**Four-wheeled inspection robot with a pan-tilt camera**

**Who needs it and why**
- System integrators supply remote inspection to mines and process plants. They want a finished carrier to which they add their own instruments and software.
- It goes where people should not: galleries, conveyor tunnels, hot or dusty halls. Explosive atmospheres are excluded.

**Volume and cost**
- 100 a year, for at least three years.
- Factory cost below 12,000 dollars.

**Size and mass**
- At most 1,200 long, 1,300 wide and 950 mm high, antennas included.
- At most 150 kg without payload.
- Turns round in a passage 1.8 m wide.
- At least 120 mm of ground clearance.

**Driving**
- 1.5 m/s on the level, with 20 kg of instruments on top.
- Climbs, descends and holds on a 20° ramp.
- 48 V battery supply, 1,800 W at full power, and 40 minutes at that power.
- A dead robot can be rolled away.

**Camera**
- Lens at least 650 mm above the floor.
- Endless pan at 60°/s; tilt from 20° down to 80° up at 40°/s.
- Sees in the dark.

**Environment**
- Mud, dust and splashing water, up to 35 °C.

**Operation and safety**
- Start, emergency stop, key and charge display on the robot, in standard 22 mm control devices where these exist.
- The emergency stop follows ISO 13850 and works without software.
- Control by 433 MHz radio and video by 2.4 GHz, both with SMA antennas, to match the integrators' operator stations.

**Service**
- Battery, fuses and wear adjustments can be reached with hand tools, without lifting the robot.
- Wearing parts are standard catalogue items.

The designer's answer:

**What the ramp and the turn demand**

I size the drive at the brief's limit: 150 kg plus 20 kg, or 1,668 N. A 20° ramp takes 570 N, and rolling about 47 N more. On 480 mm tyres that is 617 × 0.24 = 148 Nm, or 74 Nm a side.

Turning on the spot is harder, because the tyres scrub sideways. With a friction of 0.8, each side must push 0.8 × 1,668 × 600 / (2 × 970) = 413 N, which is 99 Nm. So turning sizes the drive.

**Steering without steered wheels**

Steered wheels would scrub less. But a 480 mm tyre turned by 30° reaches about 83 mm further to each side, and here it stands about 25 mm from the wall. With the wheels moved out by the missing 58 mm a side, the robot measures about 1,435 mm across its turned tyres, over the limit.

I fix the wheels and run the two sides at different speeds. A wheelbase of 600 and a track of 970 mm keep the scrub low and give a turning circle of less than 1.58 m.

**One motor a side**

Four wheel motors would do without chains. But on rough ground one wheel may need a side's whole torque, so each motor would have to be as large as one that drives the pair. That doubles motors, gearboxes, brakes and drivers, which works against the cost aim.

Each side gets one 750 W, 2.4 Nm servo motor, a 25:1 right-angle gearbox and two 08B chains from 15 to 29 teeth. That gives 2.4 × 25 × 29/15 × 0.87 = 101 Nm at 62 rpm, with 200 Nm at peak. If one chain takes it all, it pulls 200 / 0.0587 = 3.4 kN. The gearbox's taper roller bearings are rated for 5 kN.

An idler presses each upper run down and is lowered in a slot as the chain wears. Plastic guide rail keeps a slack lower run off the tub. Catalogue rail is 10 mm high, too low to reach the chain from the floor, so each piece is screwed to a 19 mm aluminium block.

The gearbox stands on a folded 6 mm steel bracket. Its screws go into an 8 mm steel nut plate inside a rib across the tub, because threads in 3 mm aluminium would strip before an M8 screw is fully tightened.

**Axles that carry the scrub**

Suppose one wheel carries half the weight, 834 N, and scrubs with 667 N at the tread. The moment at the outer bearing is 834 × 0.136 + 667 × 0.24 = 274 Nm. At the sprocket's keyway, with peak chain pull and torque added, the 30 mm axle sees about 140 MPa. C45 yields above 300, which covers a single overload. But the axle turns under this bending: its sharp shoulders need a radius, and fatigue there and at the keyways is to be worked out before release.

Each axle runs in two catalogue units: a flange bearing at the wall and a pillow block on a cross member. A turned carrier centres the lip seal on the flange bearing's spigot, and a V-ring outside keeps mud off the lip. The hubs are sand-cast in ductile iron, since a casting needs little tooling at 400 a year.

**A light tub with one opening**

The tub's skin is welded from folded 3 mm 5052 sheet. In 2 mm steel, 2.4 m² of skin would weigh about 20 kg more. My tally of the pieces is about 132 kg, so steel would use up the whole allowance. Laser-cutting and folding need no tools of their own, which suits 100 a year.

The ends slope at 45°, so the control panel faces a standing operator. The tyres reach 33 mm beyond the nose and meet a wall or a step first.

The lid is 2 mm sheet with a welded stiffener and two 42 mm deep rails. Its 10 mm sponge gasket sits in a 6 mm gap. At 50 kPa over 2.7 m × 10 mm it pushes with up to 1.4 kN, which four hooks in front and four M5 screws behind hold down. Water that gets past an axle's seals is drained by pulling a plug in the floor.

**Power and stopping**

1,800 W at 48 V is 38 A, so the main fuse is 60 A. The 30 Ah pack lies low across the tub. The electronics stand on a deck with rubber mounts beside it, so the pack lifts straight out.

The stop button's two contacts feed a safety relay, which drops the contactor, the brakes and the drivers' torque-off inputs without software. Each 4 Nm brake holds 4 × 25 × 29/15 = 193 Nm a side, and the ramp asks for 68.

Each brake has a latching hand release that stands up through the deck. A switch on each release bars starting until the lever is home.

**Aiming the camera**

The tilt axis lies 745 mm above the floor. Even if the 0.8 kg head balances 20 mm off its axis, it needs only 0.16 Nm. A NEMA 17 stepper of 0.25 Nm could just do that directly, but lip seals also drag. A 5:1 toothed belt gives 1 Nm at reduced current for little money, so both axes use it.

A slip ring under the hollow pan shaft allows endless turning. A pin between two lugs ends the tilt at 30° down and 95° up. The head holds a zoom camera and an infrared lamp, each in its own foam hood, so no lamp light reaches the lens inside.

The five outer shells are moulded in ASA. With the tools spread over three years, I estimate that they cost little over half of what sintered nylon would.

**Cables**

Motor leads pass the deck in grommets inboard of the chains. The camera's tail ends in an M12 socket under the lid. A service loop lets the lid rise by 300 mm, so that it can be unplugged and taken off with the camera.

**Assembly and service**

The nut plates go in before the tub is welded. Bearings and axles follow, then the drives, chains and guards, the deck, the battery and the wheels. The camera is built by itself and screwed to the lid, which then closes the tub. The antennas come last. With the lid off, hatches in the deck and guards lead to the idlers.

**Check against the brief**

- Size: met, at about 1,081 × 1,153 × 825 mm; the antennas stay below the camera.
- Mass: the program's estimate is 120 kg and the tally 132 kg; both are below 150, to be confirmed by weighing.
- Turning circle: the 1.58 m fits the 1.8 m passage. On rough concrete the turn uses all of the rated torque, so repeated turns are to be tested for motor heat.
- Ground clearance: met, 148 mm under the floor plugs before the tyres flatten.
- Speed and climbing: climbing is met by calculation, 74 Nm needed of 101. 62 rpm on round tyres gives 1.56 m/s against 1.5; a rolling radius 9 mm smaller would use that up, so the loaded speed is to be measured.
- Descent: to be tested. At 152 kg and full speed up to 610 W can reach the motors, while the braking resistor is rated for 500 W. Motor losses should cover the gap, but I don't build on that: the controller must hold descents to 1 m/s, which leaves 610 / 1.5 = 407 W. The resistor's rating supposes a cool mount, and here it sits in a closed tub, so its heat on a long ramp is to be tested.
- Holding on the ramp: met, 193 Nm against 68.
- Payload: the drive carries it; the lid's sag under 20 kg is to be tested. The lid still lacks threads to bolt instruments to; they must be added.
- Supply and running time: 48 V, and 1.44 kWh / 1.8 kW = 48 minutes with a fresh pack. Aged cells are to be tested; at 80% of their capacity they last only 38, under the 40 asked, so the pack must be larger or be replaced sooner.
- Rolling a dead robot: missed. The lid must come off first, and the gearboxes turn along. On a ramp, two latched releases would let 132 kg run away. They must lose their latches and open only while a cable is pulled. Its handle must be within reach while the lid is on, under a cap so that nothing can snag it on the move. The force that opens both brakes, the cable's path to the two levers and a grip that one person can hold while pushing are to be worked out. How hard the robot then rolls is to be tested.
- Camera: met, with the lens never below about 735 mm, endless pan, and tilt from 25° down to 90° up after the controller's margin. Speeds are 60 and 40°/s. Neither axis has a brake, so the aim can drift without power.
- Night view: an infrared lamp is fitted; its reach is to be tested.
- Mud, water and heat: to be tested. There is no fan, and I estimate that the tub runs 21 K above the air by the end of a full-power run.
- Controls and radio: met for start, stop and key with 22 mm devices, and for both frequencies with SMA antennas. The charge display snaps into a 62 × 15 mm opening, and must give way to a 22 mm one unless none exists.
- Emergency stop: two channels without software; conformity to ISO 13850 is to be tested. It asks for yellow behind the red button, which the grey panel alone would miss, so a yellow label 60 mm across surrounds the 40 mm button.
- Service: access is met, with battery, fuses and idlers reached from above once the lid is off. Catalogue wearing parts are met for chains, guide rail, sprockets, bearings, shaft seals and tyres. The lid's gasket is the only one that this service opens. Cut to drawing it would miss the brief, so it is laid from strip sold by the metre; the strip's joints are to be tested. Catalogue parts are missed for the other gaskets, which are cut to drawing. They must change to strip or O-rings, unless the buyer, whom I have yet to ask, doesn't count them as wearing parts.
- Cost: not costed; all pieces and the assembly must be priced against the 12,000 dollars before release. One motor a side, folded sheet, catalogue bearings and moulded shells serve it.

The model that follows doesn't have the unlatched brake releases and their cable, the radii at the axles' shoulders or the lid's threads for instruments yet. I won't release it before they are in and the charge display, the gaskets and the battery's size are settled.

design.py (build123d, millimetres) builds the pieces and their assembly, and ends with product, the parts list, where each made piece names the folder of its shop programs. Its other words: bodies: what moves as one, the first standing still; joins: how the copies of a body hold; joints: a tree, each at 0 in the pose drawn; stops: copies that meet at the end of a range; couples: gears, screws, belts and cables; followers: pushed along until they touch; rolls: how it runs on the floor; cables: drawn only; order: each copy with the way it comes from, and how far; show: about six seconds of the product at work; along: threaded on before the wire is fixed; carries: the load of its use; yearly: how many are made in a year; spec: the ratings, loads, sizes and flows of such a product; drives: what moves each axis; tools: tool points with their payload. Part 1 of 4:

FILE: design.py
"""Four-wheeled skid-steer inspection robot with a pan-tilt camera. The panel end (-X) is the front."""

from itertools import pairwise
from math import acos, asin, atan2, cos, degrees, hypot, pi, radians, sin, sqrt, tan

from build123d import *


# ---- Wheels and axes
TYRE_D, LUG_H, TREAD_PITCHES = 480, 6.5, 15
CROWN_R, CARCASS, RING_LUG = 116, 7, 29
SIDEWALL, SIDE_RIB = [(133, 84), (158, 90), (182, 87)], [(332, 86), (354, 85), (348, 90.5), (340, 91.5)]
LUGS = [  # degrees over the crown and round the wheel, and the outline along and across the tread
    (0, 20.5, [(-13, -20), (-6, -25), (4, -22), (8, -10), (18, -3), (18, 3), (8, 10), (4, 22), (-6, 25), (-13, 20), (-10, 0)]),
    (14, 9.5, [(-3, -17), (12, -17), (16, -4), (5, 14), (-11, 16), (-16, 2)]),
    (RING_LUG, 4.2, [(0, -14), (11, -14), (14, -6), (9, 6), (-1, 14), (-11, 14), (-14, 5), (-9, -6)]),
    (37, 15.5, [(-13, -17), (-4, -17), (6, -3), (13, 15), (4, 16), (-8, 2)]),
]
WHEELBASE, TRACK = 600, 970
AXLE_X, AXLE_Z, WHEEL_Y = WHEELBASE / 2, TYRE_D / 2, TRACK / 2
RIM_D, RIM_W, RIM_T, BEAD_D, BEAD_W = 226, 148, 2, 203, 140  # 8 x 5.5 inch rim
STUD_CIRCLE, RIM_PILOT, VALVE_ANGLE = 110, 58, -120  # 4 x 110 ATV wheel fitting
PAN, TILT, TILT_RANGE = -15, 37, (-30, 95)  # the camera's aim, from ahead and from level; the controller keeps 5 short of each stop

# ---- Tub: welded 5052 sheet
WALL, BEND_R = 3, 4
BODY_L, BODY_W = 1014, 736
NOSE_X, SIDE_Y, INNER_Y = BODY_L / 2, BODY_W / 2, BODY_W / 2 - WALL
NOSE_LOW, NOSE_HIGH, TUB_TOP = 238, 336, 500
FLOOR_Z, FLOOR_LIP = 150, 20
FLOOR_X, TOP_X = NOSE_X - (NOSE_LOW - FLOOR_Z), NOSE_X - (TUB_TOP - NOSE_HIGH)  # chin and slope lie at 45 degrees
FLOOR_TOP = FLOOR_Z + WALL
MOUTH_X, MOUTH_Y = 310, 343  # the opening under the lid
DOUBLER, DOUBLER_T, WALL_BORE, FLOOR_HOLE = 130, 6, 86.3, 22
CROSS_W, CROSS_L, CROSS_T, CROSS_R, RIB_W, RIB_TOP = 170, 504, 4, 6, 140, 178
CROSS_EARS = (31, 23)  # heights at which the outer and the inner leg run on to the walls
LUG_W, LUG_REACH, LUG_DROP, LUG_HOLE = 40, 51, 30, 39
GUARD_Z, GUARD_L, GUARD_Y, GUARD_SKIRT, GUARD_LUG_X = 334, 580, (232, 358), 26, 170
HATCH_X, HATCH_L, GUARD_HATCH, DECK_HATCH = 90, 64, (246, 318), (205, 320)  # openings over the idlers, for spanner and oil can
SOCKET_Y, VENT_Y, FITTING_UP = 120, -120, 120  # charge socket and vent in the far slope

# ---- Lid
THIN, THIN_R = 2, 2
LID_TOP, LID_W, LID_SKIRT = 508, 744, 22
LID_X = NOSE_X - (LID_TOP - NOSE_HIGH) + THIN * sqrt(2)  # its end skirts lie on the slopes
SKIRT_UP = (LID_TOP - LID_SKIRT - NOSE_HIGH) * sqrt(2) - THIN  # where they end
LID_HOLDS_Y, LID_SCREW_UP = (-310, -105, 105, 310), 217  # a hook in front and a screw behind at each
LID_CABLE_HOLE, TAIL_AT, TAIL_HOLE = 40, (0, -52), 30  # for the slip ring and for the camera's tail
STIFFENER_W, STIFFENER_L, STIFFENER_H = 260, 660, 22
RAIL_L, RAIL_H, RAIL_FOOT, RAIL_TIP = 602, 42, 23, 4  # an angle under the left and the right side of the lid
HOOK_W, HOOK_L, HOOK_PLAY = 40, 30, 0.2  # each lid's hooks are set to its own tub
SEAL_STRIP, SEAL_STRIP_T = (668, 716, 10), 10  # length, width and band of the lid's gasket
SOCKET_X, SOCKET_DROP, SOCKET_BRACKET = -55, 34, (36, 30, 52)  # the camera's socket hangs clear under the stiffener; width, foot and leg

# ---- Control panel; places are across and up the slope from the window's middle
PANEL_Y, PANEL_UP, WINDOW, WINDOW_R = -139, 123, (346, 97), 22
PANEL_SIZE, PANEL_GASKET_T, PANEL_GAP, SPACER_D = (384, 134), 2, 1.2, 8
PANEL_SCREWS = [(u * 81, v * 54.5) for u in (-1.5, -0.5, 0.5, 1.5) for v in (-1, 1)] + [(u * 179, v * 23.5) for u in (-1, 1) for v in (-1, 1)]
START_AT, STOP_AT, GAUGE_AT, KEY_AT = (-100, 0), (-36, 0), (40, 0), (116, 0)
AERIALS_AT = [(-2, 32), (63, 32)]
BUTTON_HOLE, SMA_HOLE, GAUGE_HOLE = 22.3, 6.5, (62, 15)  # IEC 60947-5-1 22 mm devices; SMA bulkheads
DEVICE_SEAL, SEAL_SQUEEZED, KEY_BEZEL = (22, 29, 1.5), 1.2, (32, 32, 4)
STOP_LABEL = (30.5, 60, 0.5)  # lies round the stop switch's seal; bore, outside and thickness
AERIAL_HINGE, ROD_L, ROD_LEAN, BLADE_L, BLADE_LEAN = 58, 200, 6, 255, 13

# ---- Wheel drive; places along an axle count from the robot's middle
AXLE_D, COLLAR_D, SEAT_D, THREAD_D, FIT, CENTRE_HOLE, SEAL_LEAD = 30, 40, 30, 20, 0.02, 4, (37, 4)
AXLE_END, SEAT_Y, THREAD_Y, AXLE_TIP, RELIEF = 205, 437, 486, 529, (16.4, 5)
UCF_D, UCF_CIRCLE, UCF_FOOT, UCF_CENTRE, UCF_SPIGOT, UCF_BOSS = 125, 100, 9.5, 10, (80, 8), (83, 23)  # UCFC206
UCP_Y, UCP_HEIGHT, UCP_BOLTS, UCP_FOOT, UCP_BASE, UCP_THREAD, UCP_HOLE = 225, 42.9, 76.2, 20, (98, 40), 16, 10.5  # SYF 30, tapped M10
UC_D, UC_ENDS, UC_SCREW, UC_SCREW_ANGLES = 40, (-15.9, 22.2), 17, (-60, 60)  # UC206 inner ring
FLANGE_Y = INNER_Y - DOUBLER_T
RING_Y, COLLAR_Y = (FLANGE_Y - UCF_CENTRE - end for end in UC_ENDS[::-1])  # the ends of the flange bearing's inner ring
SPROCKET_L, TOOTH_W, SLEEVE = 31, 7.2, (31, 38, 15)
SPROCKET_Y = RING_Y - SLEEVE[2] - SPROCKET_L / 2
KEY_W, KEY_H, KEY_DEPTH, KEY_L, HUB_KEY_L, HUB_KEYWAY = 8, 7, 4, 28, 40, 3.3  # DIN 6885 A 8 x 7
KEYWAYS = [(AXLE_D, 250, SPROCKET_Y + KEY_L / 2), (SEAT_D, SEAT_Y + 4, SEAT_Y + 4 + HUB_KEY_L)]  # on diameter, from, to
HUB_D, HUB_BOSS, HUB_L, HUB_FLANGE = 134, 50, 55, 10
HUB_FACE = WHEEL_Y - RIM_T - SEAT_Y
SHIM_T = 1
CROSS_TOP = AXLE_Z - UCP_HEIGHT - SHIM_T
CARRIER_T, AXLE_SEAL, V_RING = 10, (COLLAR_D, 55, 7), (38.5, 50, 7)  # DIN 3760 A; V-40A, its bore smaller than the collar
CHAIN_PITCH, CHAIN_LINKS, ROLLER_D, PLATE_H, TEETH = 12.7, 70, 8.5, 11.8, (15, 29, 16)  # ISO 606 08B-1; drive, wheel and idler
PITCH_R = [CHAIN_PITCH / 2 / sin(pi / z) for z in TEETH]
ROW = (SPROCKET_L - TOOTH_W) / 2
GEARBOX_Y, GEARBOX_D, GEARBOX_PILOT, GEARBOX_CIRCLE, GEARBOX_DEPTH, GEARBOX_RATIO = 262, 80, 70, 90, 135, 25
OUTPUT_D, OUTPUT_BOSS, OUTPUT_KEY = 22, 12, (6, 3.5)  # the boss holds the outer taper roller bearing; DIN 6885 A 6 x 6
MOTOR_X, MOTOR_SIDE, MOTOR_L, MOTOR_PILOT, MOTOR_CIRCLE, MOTOR_SHAFT = 65, 80, 180, 70, 90, 19
MOTOR_Y = GEARBOX_Y - GEARBOX_DEPTH
MOTOR_SOCKETS = {"power": 55, "brake": 85, "encoder": 165}  # behind the flange
LEVER_AT, LEVER_L, LEVER_W, LEVER_PIN, LEVER_THROW, LEVER_SLOT = 125, 190, 12, 8, 12, (50, 18)  # the brake's hand release stands up through the deck
SWITCH, SWITCH_SCREWS, SWITCH_PAD, SWITCH_GAP = (16, 28, 10.3), [(-5.15, -11.1), (5.15, 11.1)], 2, 1  # V3 microswitch, on the brake behind the lever
PLUNGER_D, PLUNGER_Y, PLUNGER_TRAVEL = 4, 5, 2  # it closes after 1.2
BRACKET_T, BRACKET_R, BRACKET_W, BRACKET_TOP, BRACKET_FOOT = 6, 8, 220, 318, 80
NUT_PLATE, NUT_PLATE_Y, NUT_PLATE_BOLTS, KEEPERS = (125, 100, 8), 212, [(x, y) for x in (-50, 50) for y in (-16, 16)], [(-25, 0), (25, 0)]
BRACKET_BOLTS = [(x, NUT_PLATE_Y + y) for x, y in NUT_PLATE_BOLTS]
BRACKET_FACE = GEARBOX_Y + BRACKET_T
IDLER_X, IDLER_RING, POST_FOOT, POST_D, POST_GROOVE, POST_THREAD = 85, (16, 24, 18.3), (40, 5), 23, (15.2, 1.1), 16
IDLER_UP, IDLER_SLOT = 42.15, (21, 53)  # above the axles; it is lowered to take up the chain's wear
SLIPPER, SLIPPER_RELIEF, SLIPPER_SCREW = (30, 19, 25), 5, 12  # length, height and width; the room for the weld, and the screw's height
GUIDE_RAIL, GUIDE_BEVEL, GUIDE_SEAT, GUIDE_SCREWS = (30, 25, 10), 3, 4, [(0, -7.5), (0, 7.5)]  # length, width and height; its screws' heads lie 3 deep

# ---- Battery and deck
BATTERY, BATTERY_X, PAD_T, PAD_GAP, TRAY_H, TRAY_FLARE = (132, 400, 135), -142, 3, 2, 30, (9, 16)  # foam fills the gap on every side
BATTERY_Z = FLOOR_TOP + WALL + PAD_GAP
BATTERY_TOP = BATTERY_Z + BATTERY[2]
BATTERY_SOCKETS = {"plus": (20, 95), "minus": (20, 60), "charge": (-30, 20), "data": (-30, -20)}
HANDLE_Y, HANDLE = 172, (116, 42, 10)  # span, height and bar
STRAP_W, STRAP_Y, STRAP_SCREW_X, STRAP_SLOT, LINER_W, LINER_DROP = 30, 130, (-236, -57), 3, 25, 80
DECK_X, DECK_SIZE, DECK_LIP, DECK_LUG_Z, MOUNT_PITCH, BUFFER = 130, (350, 676), 18, 350, 280, (20, 15)
DECK_TOP = DECK_LUG_Z + BUFFER[1] + WALL
GROMMETS, GROMMET_HOLE, DRIVER_HOLE = [(x, y) for x in (-10, 104) for y in (-122, 122)], 40, 14
TIE_HOLES, TIE_HOLE = [(x, y + 5 * way) for x, y in ((-150, 22), (-8, -250), (-8, 0), (-8, 180), (148, -110), (148, 110)) for way in (-1, 1)], 5
EAR, SOCKET_H = 12, 6
# Cased units: size, places, and the sockets on top
UNITS = {
    "Servo driver": ((100, 140, 42), [(70, -232), (70, 232)], {"plus": (-38, 55), "minus": (-38, 35), "bus": (-38, 14), "torque off": (-38, -6), "power": (-38, -28), "encoder": (-38, -54)}),
    "Computer": ((110, 150, 48), [(72, 0)], {"supply": (-44, -55), "serial": (-44, -25), "network": (-44, 10)}),
    "Fuse holder": ((30, 84, 34), [(-146, 255)], {"in": (0, 28), "out": (0, -28)}),
    "Small fuse": ((20, 28, 22), [(-102, 306), (148, 0)], {"in": (0, -8), "out": (0, 8)}),
    "Contactor": ((54, 56, 58), [(-102, 236)], {"in": (10, 13), "out": (10, -13), "coil": (-12, -10), "mirror": (-12, 10)}),
    "Bus bar": ((96, 22, 20), [(-94, 168), (-94, 130)], {k: (-40 + 20 * k, 0) for k in range(5)}),
    "Precharge resistor": ((16, 50, 16), [(4, 262)], {"in": (0, -16), "out": (0, 16)}),
    "Safety relay": ((34, 98, 44), [(-92, -260)], {name: (0, -42 + 14 * k) for k, name in enumerate(("stop", "start", "in", "out", "mirror", "torque off", "board"))}),
    "Shunt regulator": ((40, 90, 36), [(146, 232)], {"plus": (0, 30), "minus": (0, 10), "resistor": (0, -30)}),
    "Converter": ((100, 74, 32), [(-90, 66)], {"plus": (-30, 26), "minus": (0, 26), "out": (0, -26)}),
    "Network switch": ((96, 64, 26), [(-90, -156)], {"supply": (-36, 20), **{k: (-10 + 22 * k, 20) for k in range(3)}}),
    "Video radio": ((50, 80, 22), [(-138, -255)], {"aerial": (0, -30), "supply": (-12, 26), "network": (12, 26)}),
    "Control receiver": ((36, 60, 16), [(148, -232)], {"aerial": (0, -20), "link": (0, 18)}),
    "Braking resistor": ((60, 310, 30), [], {"lead": (0, 140)}),  # on the rear cross member, which takes its heat to the skin
}
ON_DECK = [name for name, (_, places, _) in UNITS.items() if places]
BOARD_T, BOARD_EDGE, BOARD_CORNER, STANDOFF_L = 1.6, 4, 2, 14
CONTROL_AT, CONTROL_SIZE = (-96, -47), (130, 120)
CONTROL_PLUGS = {
    "supply": (0, 52), "coil": (22, 52), "right brake": (44, 52), "stop": (-55, 22), "gauge": (-55, -12),
    "right bus": (55, 32), "serial": (55, 12), "computer": (55, -8), "left bus": (55, -28), "camera": (-30, 52),
    "switch": (-42, -52), "radio": (-16, -52), "receiver": (12, -52), "left brake": (40, -52),
    "battery": (-55, -34), "left release": (26, -52), "right release": (-46, 52),
}

# ---- Camera; heights count from the lid
MOUNT_D, MOUNT_T, RISER_D, RISER_H, MOUNT_CIRCLE = 236, 5, 194, 31, 216
MOUNT_BORE, RECESS_D, RECESS, MOUNT_GASKET_T = 144, 168, 2, 3
MOUNT_ORING, ORING_SEAT = (8, 2), (12, 1.55)  # round each screw
FOOT_D, FOOT_T, FOOT_CIRCLE, FOOT_EAR, FOOT_ANGLE = 174, 4, 182, 26, 15
BASE_D, BASE_Z, SEAM_Z, CAP_TOP, CAP_BEVEL = 165, RISER_H + FOOT_T, 79, 104, 2.5
CUP_BORE, CUP_PIN, CAP_BORE, CAP_ROOF, SPIGOT_L, TIE_CIRCLE, TIE_ANGLE = 157, (3, 8), 146, 14, 7, 124, 60
TIE_THREAD, RING_L = 7.5, 33
BASE_ORING, ORING_GROOVE = (153, 2), (153.8, 2.5)
LEAD_AT, LEAD_HOLE, RING_HOLE, RING_CIRCLE = (-48, 0), 16, 13, 35
RING_ROOM, DRIVE_SLOT = (9, 9), (3, 4)  # in the pan shaft's end, loose round the slip ring's stub and its lugs
SOCKET_HOLE, SOCKET_BACK, SOCKET_THREADS, PLUG_END = 16.3, 10, (-8, -19), -56  # IEC 61076-2-101 M12, on an M16 panel thread
PAN_BEARING, PAN_SEAL, HOUSING_D, HOUSING_L, HOUSING_CIRCLE, HOUSING_PILOT = (20, 32, 7), (24, 30, 4), 46, 38, 39, 7  # 6804
HOUSING_TOP = CAP_TOP - CAP_ROOF + HOUSING_PILOT
HOUSING_Z = HOUSING_TOP - HOUSING_L
PAN_FLOAT, INNER_SPACER, WAVE_SPRING, WAVE_GAP = 0.5, (20.2, 23), (25, 31.7, 0.4), 2  # room over the upper outer ring; bore and outside; the spring's seat
PAN_SHOULDER = HOUSING_TOP - PAN_FLOAT
PAN_SPAN = PAN_SHOULDER - HOUSING_Z - 2 * PAN_BEARING[2]  # between the bearings
SHAFT_BORE, PULLEY_BORE, PULLEY_FLAT, PULLEY_L, BELT_W, BELT_TEETH = 8, 12, 0.5, 14, 6, (16, 80)  # 2GT
PAN_PULLEY_Z, PAN_CENTRES, PAN_FLANGE, PAN_CIRCLE, PAN_GROOVE = 41, 47.5, (36, 4), 30, (19, 1.3)
STEPPER, STEPPER_L, STEPPER_HOLES, STEPPER_PILOT, BELT_TRAVEL = 42, 30, 31, 22, 2  # NEMA 17
MAGNET_R, SENSOR_R = 21, 32
TABLE_D, TABLE_T, TABLE_Z, PILLAR_L = 156.2, 4, CAP_TOP + 2, 40
TABLE_TOP, TABLE_SCREWS, LEDGE = TABLE_Z + TABLE_T, [(x, y) for x in (-31, 31) for y in (-62, 62)], (27, 56)
TABLE_GASKET, TABLE_GAP, SKIRT_BORE, DRUM_BORE = (150, TABLE_D, 3), 2, 157, 153  # a rebate in the yoke's rim covers the turntable and presses the gasket
YOKE_D, YOKE_Z, TILT_Z, COVER_Z, SHELL = 160, CAP_TOP + 1, 237, 153, 3
SLOT_W, SLOT_Z, SLOT_R, ARM_T, SEAM = 100, 156.5, 22, 4, 1.35
DRAFT, ROOT_R = 0.6, 0.8  # the fork opens upward by the mould's draft
ARM_Y, TAPER = SLOT_W / 2 + ARM_T, tan(radians(DRAFT))
COVER_SCREWS = [(-45, -56), (45, -56), (-45, 0), (45, 0), (0, 45)]  # from the tilt axis
BOSS_D, WELL_D, WELL_WALL, WELL_FLOOR, COVER_BOSS = 8, 7, 2, 4, 2  # round inserts and under screw heads
COVER_Y, COVER_SEAT, TAPE_T = ARM_Y + SEAM, ARM_Y + COVER_BOSS + WELL_FLOOR, 2
TILT_MOTOR_Y, TILT_MOTOR_Z, TILT_PLATE, TILT_PLATE_SCREW = 48.5, TABLE_TOP + 21.5, (60, 42, 6), 25
TILT_BEARING, TILT_SEAL, TILT_GROOVE, TILT_BEARING_Y, TILT_PULLEY_Y = (15, 28, 7), (18, 24, 3), (14.3, 1.1), 52, 61  # 6902
TENSIONER, ROLLER_BEARING, ECCENTRIC, HUB_SIZE = (-4.8, -55), (12, 21, 5), 3, (14, 12)  # a 6801 on an eccentric hub
TILT_CARRIER, TILT_CIRCLE = (36, 52, 3), 44  # spigot, flange and its thickness
TRUNNION_Y, TRUNNION_FLANGE, TRUNNION_CIRCLE, TRUNNION_PILOT = 43, (34, 3), 26, (12, 3)
STOP_R, STOP_PIN, STOP_LUG, STOP_Y = 36, (5, 12), 10, 45  # a pin in the right arm runs between two lugs on the head
BALL_D, BALL_W, WINDOWS = 157, 96, {"lens": (54, 26), "lamp": (38, -33)}  # diameter and height of each
LENS_X, GLASS_T, GLASS_LAP, BULKHEAD_X, SPLIT_X, HEAD_GASKET_T, HEAD_GAP = -54, 2, 4, -46, 16, 2, 1.6
DISH_D, FLANK_Y, BACK_FLANK_Y, MOUTH_D = 121, 39.3, 41, 148.6  # the sunk sides, and the room inside at the split
BACK_SCREWS, BACK_BOSS_X = [(y, z) for y in (-31, 31) for z in (-56, 56)], -10
ZOOM, ZOOM_SCREWS = (84, 50, 50), [(x, y) for x in (-16, 28) for y in (-18, 18)]
ZOOM_X, NOSES, HOODS, HOOD_SQUEEZE = BULKHEAD_X + 2, {"lens": 40, "lamp": 24}, {"lens": 54, "lamp": 36}, 1.5  # the zoom block's face; diameters
CRADLE_SCREWS, LAMP_SCREWS = [(-27, -14), (27, -14)], [(-28, 0), (28, 0)]
CAMERA_BOARD_Y, CAMERA_BOARD_SIZE = 32, (88, 52)
CAMERA_PLUGS = {"network": (-30, -21), "supply": (-19, -21), "signals": (-7, -21), "pan motor": (6, -21), "motor": (24, -20), "index": (38, 0), "video": (-39, 6), "head": (-39, -5)}

# ---- Standard fasteners, by thread
PITCH = {3: 0.5, 4: 0.7, 5: 0.8, 6: 1, 8: 1.25, 10: 1.5, 12: 1.75, 20: 2.5}
CLEAR = {3: 3.4, 4: 4.5, 5: 5.5, 6: 6.6, 8: 9, 10: 11, 12: 13.5}
CAP_HEAD = {3: 5.5, 4: 7, 5: 8.5, 6: 10, 8: 13, 10: 16}
BUTTON_HEAD = {3: (5.7, 1.65), 4: (7.6, 2.2), 5: (9.5, 2.75), 6: (10.5, 3.3)}
KEY_SIZE = {3: 2, 4: 2.5, 5: 3, 6: 4, 8: 6, 10: 8}
HEX = {10: (16, 6.4), 12: (18, 7.5)}
LOCK_NUT = {10: (16, 8.4, 11.4), 20: (30, 18, 24)}
WASHER = {4: (4.3, 9, 0.8), 10: (10.5, 20, 2)}
THICK_WASHER = {12: (13, 30, 6), 20: (21, 44, 8)}  # DIN 7349
BLIND = {4: (6.4, 7.5, 11.2), 5: (8, 9.7, 11.2)}  # closed clinch nuts, for the outer skin
CLINCH = {4: (5.4, 7.9, 2), 6: (8.7, 11, 4)}  # hole, body, height
STANDOFF_D, INSERT_D, INSERT_L, SINK_D, BLIND_THREAD = 4.2, 4, 4, 6.72, 6.5
LEAD_IN, PRESS, SENSOR_T = 0.5, 0.01, 3

CUT, UPWARD = Mode.SUBTRACT, (Align.CENTER, Align.CENTER, Align.MIN)
FLIP, ALONG_X = Rot(180, 0, 0), Rot(0, 90, 0)


# ---------------------------------------------------------------- Features that many pieces share
def rod(d, z0, z1, mode=Mode.ADD):
    with Locations((0, 0, z0)):
        Cylinder(d / 2, z1 - z0, align=UPWARD, mode=mode)


def block(length, width, z0, z1, mode=Mode.ADD):
    with Locations((0, 0, z0)):
        Box(length, width, z1 - z0, align=UPWARD, mode=mode)


def holes(places, d, z0, z1):
    with Locations(*places):
        rod(d, z0, z1, CUT)


def tapped(places, d, depth):
    """Blind threads that run down from z = 0, drilled three pitches deeper."""
    holes(places, d, -depth, 0)
    holes(places, d - PITCH[d], -depth - 3 * PITCH[d], 0)


def countersunk(places, depth):
    """For ISO 10642 M3, down from z = 0."""
    holes(places, CLEAR[3], -depth, 0)
    with Locations(*places):
        Cone(0, SINK_D / 2, SINK_D / 2, align=(Align.CENTER, Align.CENTER, Align.MAX), mode=CUT)


def circle_of(d, count, start=0):
    return [(d / 2 * cos(radians(start + 360 * k / count)), d / 2 * sin(radians(start + 360 * k / count))) for k in range(count)]


def grid(length, width, x=0, y=0):
    return [(x + i * length / 2, y + j * width / 2) for i in (-1, 1) for j in (-1, 1)]


def profile(*corners):
    """Half section of a round piece, from diameters and heights."""
    with BuildSketch(Plane.XZ) as sketch:
        Polygon(*[(d / 2, z) for d, z in corners], align=None)
    return sketch.sketch


def rims(piece, *rounds):
    """The circular edges with these diameters and heights."""
    circles = piece.edges().filter_by(GeomType.CIRCLE)
    return [e for e in circles for d, z in rounds if abs(2 * e.radius - d) < 1e-3 and (e.arc_center - Vector(0, 0, z)).length < 1e-3]


def outline(length, width, radius, z=0):
    with BuildSketch(Plane.XY.offset(z)) as sketch:
        RectangleRounded(length, width, radius)
    return sketch.sketch


def hexagon(flats, z=0):
    with BuildSketch(Plane.XY.offset(z)) as sketch:
        RegularPolygon(flats / 2, 6, major_radius=False)
    return sketch.sketch


def folded(plane, corners, thick=WALL, radius=BEND_R):
    """Section of a folded sheet. The corners lie on one face, and the metal is to their left."""
    face = [Vector(c) for c in corners]
    left = [Vector(a.Y - b.Y, b.X - a.X).normalized() for a, b in pairwise(face)]
    back = [p + (a + b) * (thick / (1 + a.dot(b))) for p, a, b in zip(face, left[:1] + left, left + left[-1:])]
    with BuildSketch(plane) as sketch:
        Polygon(*face, *back[::-1], align=None)
        for p, q, (a, b) in zip(face[1:], back[1:], pairwise(left)):
            outer, inner = (p, q) if a.cross(b).Z > 0 else (q, p)
            fillet(sketch.vertices().sort_by_distance(outer)[0], radius + thick)
            fillet(sketch.vertices().sort_by_distance(inner)[0], radius)
    return sketch.sketch


def channel(width, height, thick=WALL, radius=BEND_R):
    """Section of a channel with its back at z = 0 and its legs down."""
    return folded(Plane.XZ, [(width / 2, -height), (width / 2, 0), (-width / 2, 0), (-width / 2, -height)], thick, radius)


def wrap(wheels):
    """The path of a belt or chain, anticlockwise round wheels (x, y, radius); one with a negative radius presses it from outside."""
    spans = []
    for (xa, ya, ra), (xb, yb, rb) in pairwise(wheels + wheels[:1]):
        angle = atan2(yb - ya, xb - xa) - acos((ra - rb) / hypot(xb - xa, yb - ya))
        spans.append([Vector(x + r * cos(angle), y + r * sin(angle)) for x, y, r in ((xa, ya, ra), (xb, yb, rb))])
    runs = [(Edge.make_line(start, end), Edge.make_tangent_arc(end, end - start, after)) for (start, end), (after, _) in pairwise(spans + spans[:1])]
    return Wire([edge for both in runs for edge in both])


def on_slope(y, up):
    """A place on the outside of the front slope: x across to the left side, y up the slope, z out."""
    return Plane((-NOSE_X + up / sqrt(2), y, NOSE_HIGH + up / sqrt(2)), x_dir=(0, -1, 0), z_dir=(-1, 0, 1)).location


def board_holes(size, x=0, y=0):
    return grid(size[0] - 2 * BOARD_EDGE, size[1] - 2 * BOARD_EDGE, x, y)


def unit_holes(name):
    """A unit has feet at its long ends: four if it is wide, else two."""
    length, width, _ = UNITS[name][0]
    if min(length, width) >= 100:
        return grid(length - 30, width + EAR)
    return [(0, way * (width + EAR) / 2) if width > length else (way * (length + EAR) / 2, 0) for way in (-1, 1)]


def hatch(x, near, far, z0, z1):
    extrude(Pos(x, (near + far) / 2) * outline(HATCH_L, abs(far - near), 10, z0), z1 - z0, mode=CUT)


def bearing_opening():
    """Takes the seal carrier's sleeve, with a notch for each bolt."""
    with BuildSketch() as opening:
        Circle(WALL_BORE / 2)
        with PolarLocations(UCF_CIRCLE / 2 - 10, 4, 45):
            SlotCenterToCenter(20, CLEAR[10])
    return opening.sketch


DECK_SCREWS = [(x + u, y + v) for name, (_, places, _) in UNITS.items() for x, y in places for u, v in unit_holes(name)]
CROSS_STRAPS, RIB_STRAPS = ([(x, y) for y in (-STRAP_Y, STRAP_Y)] for x in (STRAP_SCREW_X[0] + AXLE_X, STRAP_SCREW_X[1]))
RIB_BOLTS, RIB_KEEPERS = ([(x, side * NUT_PLATE_Y + y) for side in (-1, 1) for x, y in places] for places in (NUT_PLATE_BOLTS, KEEPERS))
SLIPPER_Y = [side * (SPROCKET_Y - side * ROW) for side in (-1, 1)]  # the front chains, across the front cross member
EAR_NUTS = [(CROSS_W / 2, y, FLOOR_TOP + SLIPPER_SCREW - CROSS_TOP) for y in SLIPPER_Y]
UCF_BOLTS, PILLOW_BOLTS = circle_of(UCF_CIRCLE, 4, 45), grid(UCP_BOLTS, 2 * UCP_Y)
FLOOR_HOLES = [(way * AXLE_X + x, side * UCP_Y) for side in (-1, 1) for way in (-1, 1) for x in (-UCP_BOLTS / 2, UCP_BOLTS / 2)]
DECK_MOUNTS = grid(MOUNT_PITCH, 2 * (INNER_Y - LUG_HOLE))
PANEL = on_slope(PANEL_Y, PANEL_UP)
LID_SCREWS = [on_slope(y, LID_SCREW_UP) for y in LID_HOLDS_Y]
TURNED_ROUND = Rot(0, 0, 180)


# ---------------------------------------------------------------- Tub and lid
def make_floor():
    lip_x, lip_z = FLOOR_X + FLOOR_LIP, FLOOR_Z + FLOOR_LIP
    with BuildPart() as floor:
        extrude(folded(Plane.XZ, [(-lip_x, lip_z), (-FLOOR_X, FLOOR_Z), (FLOOR_X, FLOOR_Z), (lip_x, lip_z)]), INNER_Y, both=True)
        holes(FLOOR_HOLES, FLOOR_HOLE, FLOOR_Z, FLOOR_TOP)
    return floor.part


def end_section():
    """Rim, slope, nose and chin of one end."""
    return folded(Plane.XZ, [(-MOUTH_X, TUB_TOP), (-TOP_X, TUB_TOP), (-NOSE_X, NOSE_HIGH), (-NOSE_X, NOSE_LOW), (-FLOOR_X - FLOOR_LIP, FLOOR_Z + FLOOR_LIP)])


def make_panel_end():
    with BuildPart() as end:
        extrude(end_section(), INNER_Y, both=True)
        extrude(PANEL * outline(*WINDOW, WINDOW_R), -WALL, mode=CUT)
        with Locations(PANEL):
            holes(PANEL_SCREWS, CLEAR[4], -WALL, 0)
    return end.part


def make_far_end():  # the same section as the panel end
    with BuildPart() as end:
        extrude(end_section(), INNER_Y, both=True)
        holes(LID_SCREWS, BLIND[5][0], -WALL, 0)
        holes([on_slope(-SOCKET_Y, FITTING_UP)], BUTTON_HOLE, -WALL, 0)
        holes([on_slope(-VENT_Y, FITTING_UP)], BUTTON_HOLE, -WALL, 0)
    return end.part


def make_side():
    half = [(FLOOR_X, FLOOR_Z), (NOSE_X, NOSE_LOW), (NOSE_X, NOSE_HIGH), (TOP_X, TUB_TOP)]
    flange_x, bend_z = MOUTH_X - WALL, TUB_TOP - BEND_R - WALL
    with BuildPart() as side:
        with BuildSketch(Plane.XZ) as wall:
            Polygon(*half, *[(-x, z) for x, z in half[::-1]], align=None)
            fillet(wall.vertices(), BEND_R + WALL)
            with Locations((0, bend_z - WALL)):
                Rectangle(2 * MOUTH_X, 20, align=(Align.CENTER, Align.MIN), mode=CUT)  # a relief at each end of the flange, welded shut later
            with Locations((-AXLE_X, AXLE_Z), (AXLE_X, AXLE_Z)):
                add(bearing_opening(), mode=CUT)
        extrude(amount=-WALL)
        extrude(folded(Plane.YZ, [(SIDE_Y - MOUTH_Y, TUB_TOP), (0, TUB_TOP), (0, bend_z - WALL)]), flange_x, both=True)
    return side.part


def make_doubler():
    with BuildPart() as doubler:
        extrude(outline(DOUBLER, DOUBLER, 15), DOUBLER_T)
        extrude(bearing_opening(), DOUBLER_T, mode=CUT)
    return doubler.part


def make_cross_member():
    """Its legs run on under the chains to the walls, which carry the pillow blocks' load."""
    foot = FLOOR_TOP - CROSS_TOP
    with BuildPart() as member:
        extrude(channel(CROSS_W, -foot, CROSS_T, CROSS_R), CROSS_L / 2, both=True)
        for way, height in zip((-1, 1), CROSS_EARS):
            with Locations((way * (CROSS_W - CROSS_T) / 2, 0)):
                block(CROSS_T, 2 * INNER_Y, foot, foot + height)
        holes(PILLOW_BOLTS, UCP_HOLE, -CROSS_T, 0)
        holes(unit_holes("Braking resistor"), CLINCH[4][0], -CROSS_T, 0)
        holes(CROSS_STRAPS, CLINCH[6][0], -CROSS_T, 0)
        holes([Pos(*place) * ALONG_X for place in EAR_NUTS], CLINCH[4][0], -CROSS_T, 0)
    return member.part


def make_motor_rib():
    with BuildPart() as rib:
        extrude(channel(RIB_W, RIB_TOP - FLOOR_TOP), INNER_Y, both=True)
        holes(RIB_BOLTS, CLEAR[8], -WALL, 0)
        countersunk(RIB_KEEPERS, WALL)
        holes(RIB_STRAPS, CLINCH[6][0], -WALL, 0)
    return rib.part


def make_nut_plate():
    """Lies in the rib from bend to bend, and hands the drive's pull to its legs. With a side's whole torque in one chain the rib bears 77 MPa at 100 Nm, and 155 at peak."""
    length, width, thick = NUT_PLATE
    with BuildPart() as plate:
        extrude(outline(length, width, 8), thick)
        holes(NUT_PLATE_BOLTS, 8, 0, thick)
        holes(KEEPERS, 3, 0, thick)  # two screws hold it until the bracket is on
    return plate.part


def make_battery_tray():
    """Its ends flare, to guide the pack in."""
    end, (out, up) = BATTERY[1] / 2 + PAD_GAP + WALL, TRAY_FLARE
    half = [(end, 0), (end, TRAY_H), (end + out, TRAY_H + up)]
    with BuildPart() as tray:
        extrude(folded(Plane.YZ, [(-y, z) for y, z in half[::-1]] + half), BATTERY[0] / 2 - 4, both=True)
    return tray.part


def make_lug():
    with BuildPart() as lug:
        extrude(folded(Plane.YZ, [(LUG_REACH, 0), (0, 0), (0, -LUG_DROP)]), LUG_W / 2, both=True)
        holes([(0, LUG_HOLE)], CLINCH[6][0], -WALL, 0)
    return lug.part


def make_lid():
    low, outer_r = LID_TOP - LID_SKIRT, THIN_R + THIN
    flat_x, flat_y, bend_z = LID_X - outer_r * tan(pi / 8), LID_W / 2 - outer_r, LID_TOP - outer_r
    with BuildPart() as lid:
        ends = folded(Plane.XZ, [(LID_X + LID_SKIRT, low), (LID_X, LID_TOP), (-LID_X, LID_TOP), (-LID_X - LID_SKIRT, low)], THIN, THIN_R)
        extrude(ends, flat_y, both=True)
        sides = folded(Plane.YZ, [(LID_W / 2, low), (LID_W / 2, LID_TOP), (-LID_W / 2, LID_TOP), (-LID_W / 2, low)], THIN, THIN_R)
        extrude(sides, flat_x, both=True)
        with BuildSketch(Plane.XZ.offset(LID_W / 2 - THIN), Plane.XZ.offset(-LID_W / 2)):  # the side skirts run out to the sloping ones
            ear = [(flat_x, low), (LID_X + LID_SKIRT, low), (LID_X + outer_r, bend_z), (flat_x, bend_z)]
            Polygon(*ear, align=None)
            mirror(about=Plane.YZ)
        extrude(amount=THIN)
        with Locations(*[turn * on_slope(0, SKIRT_UP + 13) for turn in (Rot(), TURNED_ROUND)]):
            block(LID_W - 2 * THIN - 0.4, 26, 0, THIN)  # and the sloping ones close the corners
        rod(LID_CABLE_HOLE, LID_TOP - THIN, LID_TOP, CUT)
        holes([TAIL_AT], TAIL_HOLE, LID_TOP - THIN, LID_TOP)
        holes(circle_of(MOUNT_CIRCLE, 4), CLEAR[6], LID_TOP - THIN, LID_TOP)
        holes([TURNED_ROUND * place for place in LID_SCREWS], CLEAR[5], -1, THIN + 1)
    return lid.part


def make_lid_stiffener():
    with BuildPart() as stiffener:
        extrude(channel(STIFFENER_W, STIFFENER_H, THIN, THIN_R), STIFFENER_L / 2, both=True)
        rod(LID_CABLE_HOLE, -THIN, 0, CUT)
        holes([TAIL_AT], TAIL_HOLE, -THIN, 0)
        holes(circle_of(MOUNT_CIRCLE, 4), CLINCH[6][0], -THIN, 0)
    return stiffener.part


def make_lid_rail():
    """Carries the gasket's push along one side to the hook and the screw at its ends, which are cut back to pass the rims as the lid slides in."""
    top, bend_z = RAIL_L / 2, BEND_R + WALL - RAIL_H
    low = top + RAIL_TIP + bend_z + WALL
    half = [(top, 0), (top, -RAIL_TIP), (low, bend_z + WALL)]
    with BuildPart() as rail:
        with BuildSketch(Plane.XZ):
            Polygon(*[(-x, z) for x, z in half], *half[::-1], align=None)
        extrude(amount=-WALL)
        extrude(folded(Plane.YZ, [(WALL - RAIL_FOOT, -RAIL_H), (WALL, -RAIL_H), (WALL, bend_z + WALL)]), low, both=True)
    return rail.part


def make_socket_bracket():
    width, foot, leg = SOCKET_BRACKET
    with BuildPart() as bracket:
        extrude(folded(Plane.XZ, [(foot, 0), (0, 0), (0, -leg)]), width / 2, both=True)
        holes([Pos(0, 0, -SOCKET_DROP) * ALONG_X], SOCKET_HOLE, 0, WALL)
    return bracket.part


def make_lid_hook():
    """Its tongue slides under the front rim, parallel to the slope."""
    with BuildPart() as hook:
        extrude(folded(Plane.XZ, [(HOOK_L, 0), (0, 0), (-HOOK_L / sqrt(2), -HOOK_L / sqrt(2))]), HOOK_W / 2, both=True)
    return hook.part


def make_lid_gasket():
    """One strip of soft EPDM sponge, 50 kPa at most, notched and folded at the corners, with its ends butted. It is squeezed by 40% at the stops, and by 28% where its push bows the lid most."""
    length, width, band = SEAL_STRIP
    with BuildPart() as gasket:
        block(length, width, 0, SEAL_STRIP_T)
        block(length - 2 * band, width - 2 * band, 0, SEAL_STRIP_T, CUT)
    return gasket.part


# ---------------------------------------------------------------- Control panel
def make_control_plate():
    with BuildPart() as plate:
        extrude(outline(*PANEL_SIZE, 20), -THIN)
        holes(PANEL_SCREWS, BLIND[4][0], -THIN, 0)
        holes([START_AT, STOP_AT, KEY_AT], BUTTON_HOLE, -THIN, 0)
        holes(AERIALS_AT, SMA_HOLE, -THIN, 0)
        with Locations(GAUGE_AT):
            block(*GAUGE_HOLE, -THIN, 0, CUT)
    return plate.part


def make_panel_gasket():
    """Soft closed-cell EPDM sponge at its free thickness: the thin plate keeps it squeezed between the screws."""
    with BuildPart() as gasket:
        extrude(outline(*PANEL_SIZE, 20), PANEL_GASKET_T)
        extrude(outline(*WINDOW, WINDOW_R), PANEL_GASKET_T, mode=CUT)
        holes(PANEL_SCREWS, SPACER_D, 0, PANEL_GASKET_T)
    return gasket.part


def make_start_button():
    with BuildPart() as button:
        revolve(profile((0, -32), (18, -32), (18, -18), (22, -18), (22, 0), (29, 0), (29, 7), (26, 10), (22, 10), (22, 6), (0, 6)))
    return button.part


def make_start_lens():
    with BuildPart() as lens:
        rod(22, 6, 12)
        fillet(rims(lens, (22, 12)), 1.5)
    return lens.part


def make_stop_switch():
    with BuildPart() as switch:
        revolve(profile((0, -46), (21, -46), (21, -16), (22, -16), (22, 0), (30, 0), (30, 9), (26, 13), (0, 13)))
    return switch.part


def make_stop_mushroom():
    with BuildPart() as mushroom:
        with BuildSketch(Plane.XZ):
            with BuildLine():
                Polyline((0, 33), (0, 13), (10, 13), (10, 20), (20, 22), (20, 28))
                TangentArc((0, 33), (20, 28), tangent=(1, 0))
            make_face()
        revolve()
        fillet(rims(mushroom, (40, 28)), 3)
    return mushroom.part


def make_key_switch():
    with BuildPart() as switch:
        extrude(outline(*KEY_BEZEL), 3)
        revolve(profile((0, -38), (20, -38), (20, -18), (22, -18), (22, 0), (24, 0), (24, 16), (0, 16)))
    return switch.part


def make_key_seal():
    with BuildPart() as seal:
        extrude(outline(*KEY_BEZEL), DEVICE_SEAL[2])
        rod(DEVICE_SEAL[0], 0, DEVICE_SEAL[2], CUT)
    return seal.part


def make_key_cap():
    with BuildPart() as cap:
        rod(34, 12, 30)
        chamfer(rims(cap, (34, 30)), 2.5)
        rod(24, 12, 16, CUT)
        with PolarLocations(19.5, 8):
            rod(7, 12, 30, CUT)  # finger flutes
        rod(12, 30, 32)
    return cap.part


def make_cap_strap():
    with BuildPart() as strap:
        with BuildSketch(Plane.XY.offset(6)):
            Circle(15)
            Polygon((-5, 0), (-4, -22), (6, -38), (13, -56), (21, -55), (23, -32), (7, -16), (5, 0), align=None)
            Circle(12, mode=CUT)
        extrude(amount=3)
    return strap.part


def make_panel_nut():
    with BuildPart() as nut:
        extrude(hexagon(27), 5)
        rod(22, 0, 5, CUT)
    return nut.part


def make_battery_gauge():
    length, width = GAUGE_HOLE[0] - 0.4, GAUGE_HOLE[1] - 0.4
    with BuildPart() as gauge:
        extrude(outline(length + 5, width + 4, 2), 1.5)
        extrude(outline(length - 6, width - 3, 1, 1.5), -0.6, mode=CUT)
        block(length - 8, width, -18, 0)
        with BuildSketch(Plane.XZ):  # a springy catch at each end
            end = length / 2
            Polygon((end - 4, -18), (end, -18), (end, -8), (end + 0.8, -THIN - 0.3), (end, -THIN - 0.3), (end, -0.5), (end - 1, -0.5), (end - 1, -16.5), (end - 4, -16.5), align=None)
            mirror(about=Plane.YZ)
        extrude(amount=4, both=True)
    return gauge.part


def make_aerial_socket():
    with BuildPart() as socket:
        rod(6.35, -THIN, 10)
        extrude(hexagon(10, -THIN), -3)
        rod(5, -14, -THIN)
    return socket.part


def make_aerial_nut():
    with BuildPart() as nut:
        extrude(hexagon(10), 5)
        rod(6.35, 0, 5, CUT)
    return nut.part


def aerial_foot(root_d, hinge_d):
    """The SMA plug and knuckle of a hinged aerial."""
    revolve(profile((6.35, 5.5), (root_d - 4, 5.5), (root_d, 9), (root_d, 30), (hinge_d, AERIAL_HINGE), (0, AERIAL_HINGE), (0, 11), (6.35, 11)))
    with Locations((0, 0, AERIAL_HINGE)):
        Sphere(hinge_d / 2 + 0.5)


def make_rod_aerial():
    with BuildPart() as aerial:
        aerial_foot(15, 11)
        with Locations(Pos(0, 0, AERIAL_HINGE) * Rot(-45 - ROD_LEAN, 0, 0)):
            Cone(5.2, 4.4, ROD_L - 3, align=UPWARD)
            with Locations((0, 0, ROD_L - 3)):
                Cone(4.4, 2.5, 3, align=UPWARD)
    return aerial.part


def make_blade_aerial():
    with BuildPart() as aerial:
        aerial_foot(15, 15)
        with BuildSketch(Plane(Pos(0, 0, AERIAL_HINGE) * Rot(-45 - BLADE_LEAN, 0, 0) * Plane.YZ.location)) as blade:
            Polygon((-6, 0), (6, 0), (8.5, 14), (8, BLADE_L - 12), (-6, BLADE_L + 2), (-8.5, 14), align=None)
            fillet(blade.vertices().sort_by(Axis.Y)[-2:], 3)
        extrude(amount=3.5, both=True)
    return aerial.part


def make_charge_socket():  # with its screw cap on
    with BuildPart() as socket:
        revolve(profile((0, -26), (18, -26), (18, -14), (22, -14), (22, 0), (30, 0), (30, 3), (24, 3), (24, 6), (28, 6), (28, 18), (25, 20), (0, 20)))
    return socket.part


def make_vent():
    with BuildPart() as vent:
        revolve(profile((12, -12), (22, -12), (22, 0), (28, 0), (28, 7), (24, 9), (0, 9), (0, 6), (12, 6)))
    return vent.part


# ---------------------------------------------------------------- Wheel; z points outward
def across(half):
    return half + [(r, -z) for r, z in half[-2::-1]]


def tread_pitch():
    with BuildPart() as pitch:
        for lean, angle, corners in LUGS:
            for way in (1, -1) if lean else (1,):
                seat = Rot(0, 0, angle) * Pos(TYRE_D / 2 - CROWN_R, 0, 0) * Rot(0, -way * lean, 0)
                with BuildSketch(Plane(seat * Plane.YZ.offset(CROWN_R).location)):
                    Polygon(*[(-u, way * v) for u, v in corners][::-way], align=None)
                    if lean == RING_LUG:
                        Rectangle(5, 10, rotation=-30 * way, mode=CUT)
                extrude(amount=-LUG_H - 4.5)
    return pitch.part


def make_tyre():
    pitch, bead = tread_pitch(), BEAD_W / 2
    with BuildPart() as tyre:
        with BuildSketch(Plane.XZ):
            with BuildLine():
                for sink, toe in ((0, bead), (CARCASS, bead - 14)):
                    crown = [(TYRE_D / 2 - CROWN_R + (CROWN_R - LUG_H - sink) * cos(radians(lean)), (CROWN_R - LUG_H - sink) * sin(radians(lean))) for lean in (43, 28, 14, 0)]
                    Spline(*across([(RIM_D / 2, toe), *[(r, z - sink) for r, z in SIDEWALL], *crown]))
                for way in (-1, 1):
                    Polyline(*[(d / 2, way * z) for d, z in ((RIM_D, bead), (BEAD_D, bead), (BEAD_D, bead - 14), (RIM_D, bead - 14))])
            make_face()
        revolve()
        with PolarLocations(0, TREAD_PITCHES):
            add(pitch)
        for way in (-1, 1):
            revolve(profile(*[(d, way * z) for d, z in SIDE_RIB]))
    return tyre.part


RIM_STEPS = [(78, RIM_T), (80, 25), (91, 31), (92, 47), (BEAD_D / 2, 53), (BEAD_D / 2, BEAD_W / 2), (RIM_D / 2 - 2, BEAD_W / 2), (RIM_D / 2, RIM_W / 2)]
VALVE = Rot(0, 0, VALVE_ANGLE) * Pos(89.5, 0, 39) * Rot(0, -45, 0)


def make_rim():
    """Two pressed halves, back to back."""
    air_side = RIM_STEPS[1:]
    open_side = [(RIM_D / 2 - 2, RIM_W / 2 + 1), (RIM_D / 2 - 6, BEAD_W / 2 + RIM_T), *[(r - RIM_T, z + RIM_T) for r, z in RIM_STEPS[5:0:-1]], (RIM_STEPS[0][0] - RIM_T, 7), (72, RIM_T)]
    with BuildPart() as rim:
        with BuildSketch(Plane.XZ) as half:
            Polygon((RIM_PILOT / 2, 0), (RIM_STEPS[0][0], 0), *air_side, *open_side, (RIM_PILOT / 2, RIM_T), align=None)
            for corner in open_side[2:7]:
                fillet(half.vertices().sort_by_distance(corner)[0], 3)
            mirror(about=Plane.XZ)
        revolve()
        holes(circle_of(STUD_CIRCLE, 4), CLEAR[10], -RIM_T, RIM_T)
        with Locations(VALVE):
            rod(11, -8, 8, CUT)
    return rim.part


def make_valve():
    with BuildPart() as valve:
        revolve(profile((0, -8), (11, -8), (11, 8), (14, 9), (9, 16), (8, 16), (8, 19), (10, 19), (10, 28), (8, 30), (0, 30)))
    return valve.part

# ---------------------------------------------------------------- Axle and bearings; z points outward, x to the keys
def make_axle():
    """Its collar stops on the flange bearing, carries the seals and backs the hub; the sprocket's keyway passes clear under their lips."""
    shaft, seat, (relief_d, relief_w), (lead_d, lead_l) = AXLE_D - FIT, SEAT_D - FIT, RELIEF, SEAL_LEAD
    with BuildPart() as axle:
        revolve(profile((0, AXLE_END), (shaft, AXLE_END), (shaft, COLLAR_Y), (lead_d, COLLAR_Y), (COLLAR_D, COLLAR_Y + lead_l), (COLLAR_D, SEAT_Y), (seat, SEAT_Y), (seat, THREAD_Y),
                        (relief_d, THREAD_Y), (relief_d, THREAD_Y + relief_w), (THREAD_D, THREAD_Y + relief_w), (THREAD_D, AXLE_TIP), (0, AXLE_TIP)))
        chamfer(rims(axle, (shaft, AXLE_END), (THREAD_D, AXLE_TIP)), 1.5)
        chamfer(rims(axle, (COLLAR_D, SEAT_Y), (seat, THREAD_Y)), LEAD_IN)
        with Locations(Pos(0, 0, AXLE_END), Pos(0, 0, AXLE_TIP) * FLIP):
            Cone(CENTRE_HOLE * tan(pi / 6), 0, CENTRE_HOLE, align=UPWARD, mode=CUT)
        for d, start, end in KEYWAYS:
            with BuildSketch(Plane.YZ.offset(d / 2 - KEY_DEPTH)):
                with Locations((0, (start + end) / 2)):
                    SlotOverall(end - start, KEY_W, rotation=90)
            extrude(amount=KEY_DEPTH, mode=CUT)
    return axle.part


def make_sprocket_sleeve():
    """Sets the chain line from the flange bearing's ring."""
    bore, d, length = SLEEVE
    with BuildPart() as sleeve:
        rod(d, 0, length)
        rod(bore, 0, length, CUT)
    return sleeve.part


def make_key(width=KEY_W, height=KEY_H, length=KEY_L):
    with BuildPart() as key:
        with BuildSketch(Plane.YZ):
            SlotOverall(length, width, rotation=90)
        extrude(amount=height)
    return key.part


def keyed_bore(d, width, depth, z0, z1):
    rod(d, z0, z1, CUT)
    with Locations(((d / 2 + depth) / 2, 0)):
        block(d / 2 + depth, width, z0, z1, CUT)


def make_hub():
    pilot, back = RIM_PILOT - 0.2, HUB_FACE - HUB_FLANGE
    with BuildPart() as hub:
        revolve(profile((SEAT_D, 0), (HUB_BOSS, 0), (HUB_BOSS, back - 3), (HUB_BOSS + 6, back), (HUB_D, back), (HUB_D, HUB_FACE), (pilot, HUB_FACE), (pilot, HUB_L), (SEAT_D, HUB_L)))
        chamfer(rims(hub, (HUB_BOSS, 0), (HUB_D, back), (HUB_D, HUB_FACE), (pilot, HUB_L)), 1)
        chamfer(rims(hub, (SEAT_D, 0), (SEAT_D, HUB_L)), LEAD_IN)
        keyed_bore(SEAT_D, KEY_W, HUB_KEYWAY, 0, HUB_L)
        holes(circle_of(STUD_CIRCLE, 4), 10, back, HUB_FACE)
    return hub.part


def make_seal_carrier():
    """Its sleeve takes the bearing's spigot, so that axle and seal have one centre; the seal goes in from that side, up to the rim."""
    sleeve, register, foot, rim, (_, seal_d, seal_w) = WALL_BORE - 0.3, UCF_SPIGOT[0] + 2 * FIT, 0.5 - WALL - DOUBLER_T, COLLAR_D + 1.5, AXLE_SEAL
    with BuildPart() as carrier:
        revolve(profile((register, foot), (sleeve, foot), (sleeve, 0), (UCF_D, 0), (UCF_D, CARRIER_T), (rim, CARRIER_T), (rim, seal_w), (seal_d, seal_w), (seal_d, 0), (register, 0)))
        chamfer(rims(carrier, (sleeve, foot), (register, foot), (UCF_D, CARRIER_T), (seal_d, 0)), LEAD_IN)
        holes(UCF_BOLTS, CLEAR[10], 0, CARRIER_T)
    return carrier.part


def make_v_ring():
    """Turns with the axle and wipes the carrier's face, to keep mud from the seal."""
    bore, d, width = V_RING
    with BuildPart() as ring:
        revolve(profile((bore, width), (bore, 2.5), (COLLAR_D + 0.5, 2.5), (d - 1.5, 0), (d, 0.6), (COLLAR_D + 4, 2.8), (d - 1, 3.2), (d - 3, width)))
    return ring.part


def make_lip_seal(bore, d, width):
    """Open at z = 0; that side is packed with grease and faces the weather."""
    with BuildPart() as seal:
        revolve(profile((d, 0), (d, width), (bore + 1.5, width), (bore, width * 0.4), (bore + 1.5, width * 0.2), (bore + 2.5, width * 0.7), (d - 2, width * 0.7), (d - 2, 0)))
    return seal.part


def make_flange_bearing():
    (spigot_d, spigot_l), (boss_d, height) = UCF_SPIGOT, UCF_BOSS
    with BuildPart() as housing:
        revolve(profile((62, -spigot_l), (spigot_d, -spigot_l), (spigot_d, 0), (UCF_D, 0), (UCF_D, UCF_FOOT), (boss_d, UCF_FOOT), (boss_d, height - 6), (boss_d - 9, height), (62, height),
                        (62, UCF_CENTRE + 9), (UC_D + 0.1, UCF_CENTRE + 9), (UC_D + 0.1, UCF_CENTRE - 9), (62, UCF_CENTRE - 9)))
        chamfer(rims(housing, (spigot_d, -spigot_l)), LEAD_IN)
        holes(UCF_BOLTS, 12, 0, UCF_FOOT)
    return housing.part


def make_pillow_block():
    with BuildPart() as housing:
        with Locations((-UCP_HEIGHT + UCP_FOOT / 2, 0)):
            Box(UCP_FOOT, *UCP_BASE)
        with BuildSketch():
            Circle(40)
            Polygon((0, 40), (UCP_FOOT - UCP_HEIGHT, 44), (UCP_FOOT - UCP_HEIGHT, -44), (0, -40), align=None)
        extrude(amount=13, both=True)
        rod(UC_D + 0.1, -20, 20, CUT)
        rod(62, 9, 13, CUT)
        rod(62, -13, -9, CUT)
        holes([Pos(-UCP_HEIGHT, way * UCP_BOLTS / 2) * ALONG_X for way in (-1, 1)], 10, 0, UCP_THREAD)
    return housing.part


def make_bearing_insert():
    with BuildPart() as ring:
        rod(UC_D, *UC_ENDS)
        rod(AXLE_D, *UC_ENDS, CUT)
        holes([Rot(0, 0, angle) * Pos(0, 0, UC_SCREW) * ALONG_X for angle in UC_SCREW_ANGLES], 6, 0, UC_D / 2)
    return ring.part


def make_shim():
    with BuildPart() as shim:
        extrude(outline(*UCP_BASE, 4), SHIM_T)
        holes([(-UCP_BOLTS / 2, 0), (UCP_BOLTS / 2, 0)], CLEAR[10], 0, SHIM_T)
    return shim.part


# ---------------------------------------------------------------- Chain drive
def chain_pins():
    """Round the drive sprocket at the origin, under the idler and round the wheel's sprocket on +y; x points up."""
    path = wrap([(0, 0, PITCH_R[0]), (IDLER_UP, IDLER_X, -PITCH_R[2]), (0, AXLE_X, PITCH_R[1])])
    length, along, pins = path.length, 0, [path @ 0]
    while len(pins) < CHAIN_LINKS:
        for _ in range(3):  # a link spans a chord
            along += CHAIN_PITCH - (path @ (along / length) - pins[-1]).length
        pins.append(path @ (along / length))
    return [(pin.X, pin.Y) for pin in pins]


def sprocket_teeth(which, z, way=1):
    """One row of teeth, with a seat under the roller in the middle of the chain's wrap."""
    centre, toward = (((0, 0), (0, -1)), ((0, AXLE_X), (0, 1)), ((IDLER_UP, IDLER_X), (-1, 0)))[which]
    roller = min((Vector(pin) - Vector(centre) for pin in chain_pins()), key=lambda pin: (pin - Vector(toward) * PITCH_R[which]).length)
    seat, first = ROLLER_D / 2 + 0.1, way * degrees(atan2(roller.Y, roller.X))
    with BuildSketch(Plane.XY.offset(z - TOOTH_W / 2)) as teeth:
        Circle(PITCH_R[which] + 2.5)
        with PolarLocations(PITCH_R[which], TEETH[which], first):
            Circle(seat, mode=CUT)
            Polygon((-seat / 2, -seat * 0.86), (5, -seat - 3.6), (5, seat + 3.6), (-seat / 2, seat * 0.86), align=None, mode=CUT)
    return teeth.sketch


def make_wheel_sprocket():
    with BuildPart() as sprocket:
        extrude(sprocket_teeth(1, ROW), TOOTH_W)
        rod(54, -SPROCKET_L / 2, SPROCKET_L / 2)
        keyed_bore(AXLE_D, KEY_W, HUB_KEYWAY, -SPROCKET_L / 2, SPROCKET_L / 2)
        holes([ALONG_X], 6, 0, 27)
    return sprocket.part


def make_drive_sprocket():
    with BuildPart() as sprocket:
        extrude(sprocket_teeth(0, ROW), TOOTH_W)
        extrude(sprocket_teeth(0, -ROW, -1), TOOTH_W)
        rod(44, -SPROCKET_L / 2, SPROCKET_L / 2)
        keyed_bore(OUTPUT_D, OUTPUT_KEY[0], 2.8, -SPROCKET_L / 2, SPROCKET_L / 2)
        holes([ALONG_X], 6, 0, 22)
    return sprocket.part


def make_chain():
    pins = chain_pins()
    links = [Pos((a[0] + b[0]) / 2, (a[1] + b[1]) / 2) * Rot(0, 0, degrees(atan2(b[1] - a[1], b[0] - a[0]))) for a, b in pairwise(pins + pins[:1])]
    with BuildPart() as chain:
        with Locations(*pins):
            rod(ROLLER_D, -5.5, 5.5)
        for first, (inner, height) in enumerate(((3.9, PLATE_H), (5.5, PLATE_H - 1.4))):
            with BuildSketch(Plane.XY.offset(inner), Plane.XY.offset(-inner - 1.6)):
                with Locations(*links[first::2]):
                    SlotCenterToCenter(CHAIN_PITCH, height)
            extrude(amount=1.6)
    return chain.part


def make_chain_slipper():
    """Stands on the floor before the cross member's ear, y up, and lifts a piece of guide rail to the chain."""
    length, height, width = SLIPPER
    half = [(length / 2 - SLIPPER_RELIEF, 0), (length / 2, SLIPPER_RELIEF), (length / 2, height)]
    with BuildPart() as slipper:
        with BuildSketch():
            Polygon(*[(-x, y) for x, y in half[::-1]], *half, align=None)
        extrude(amount=width)
        holes([Pos(0, SLIPPER_SCREW, width / 2) * ALONG_X], CLEAR[4], -length / 2, length / 2)
        tapped([Pos(0, height, width / 2 + y) * Rot(-90, 0, 0) for _, y in GUIDE_SCREWS], 3, 7)
    return slipper.part


def make_guide_rail():
    """Its top lies just under the taut chain and 6 over the ear, and carries the lower run when that is slack."""
    length, width, height = GUIDE_RAIL
    with BuildPart() as rail:
        block(length, width, 0, height)
        chamfer(rail.edges().filter_by(Axis.Y).group_by(Axis.Z)[-1], GUIDE_BEVEL)
        holes(GUIDE_SCREWS, CLEAR[3], 0, height)
        holes(GUIDE_SCREWS, 6, GUIDE_SEAT, height)
    return rail.part


def make_motor_bracket():
    face, shoulder = BRACKET_FACE, RIB_TOP + BRACKET_R + BRACKET_T + 18
    with BuildPart() as bracket:
        extrude(folded(Plane.YZ, [(face - BRACKET_FOOT - BRACKET_T, RIB_TOP), (face, RIB_TOP), (face, shoulder)], BRACKET_T, BRACKET_R), RIB_W / 2, both=True)
        with BuildSketch(Plane.XZ.offset(-face)) as upright:
            Polygon((-RIB_W / 2, shoulder), (RIB_W / 2, shoulder), (BRACKET_W / 2, AXLE_Z), (BRACKET_W / 2, BRACKET_TOP), (-BRACKET_W / 2, BRACKET_TOP), (-BRACKET_W / 2, AXLE_Z), align=None)
            fillet(upright.vertices().sort_by(Axis.Y)[2:], 10)
        extrude(amount=BRACKET_T)
        with BuildSketch(Plane.XZ.offset(-face)):
            with Locations((0, AXLE_Z)):
                Circle(GEARBOX_PILOT / 2 + 0.15)
                with Locations(*circle_of(GEARBOX_CIRCLE, 4, 45)):
                    Circle(CLEAR[6] / 2)
            with Locations(*[(way * IDLER_X, AXLE_Z + sum(IDLER_SLOT) / 2) for way in (-1, 1)]):
                SlotCenterToCenter(IDLER_SLOT[1] - IDLER_SLOT[0], CLEAR[12], rotation=90)
        extrude(amount=BRACKET_T, mode=CUT)
        holes(BRACKET_BOLTS, CLEAR[8], RIB_TOP, RIB_TOP + BRACKET_T)
    return bracket.part
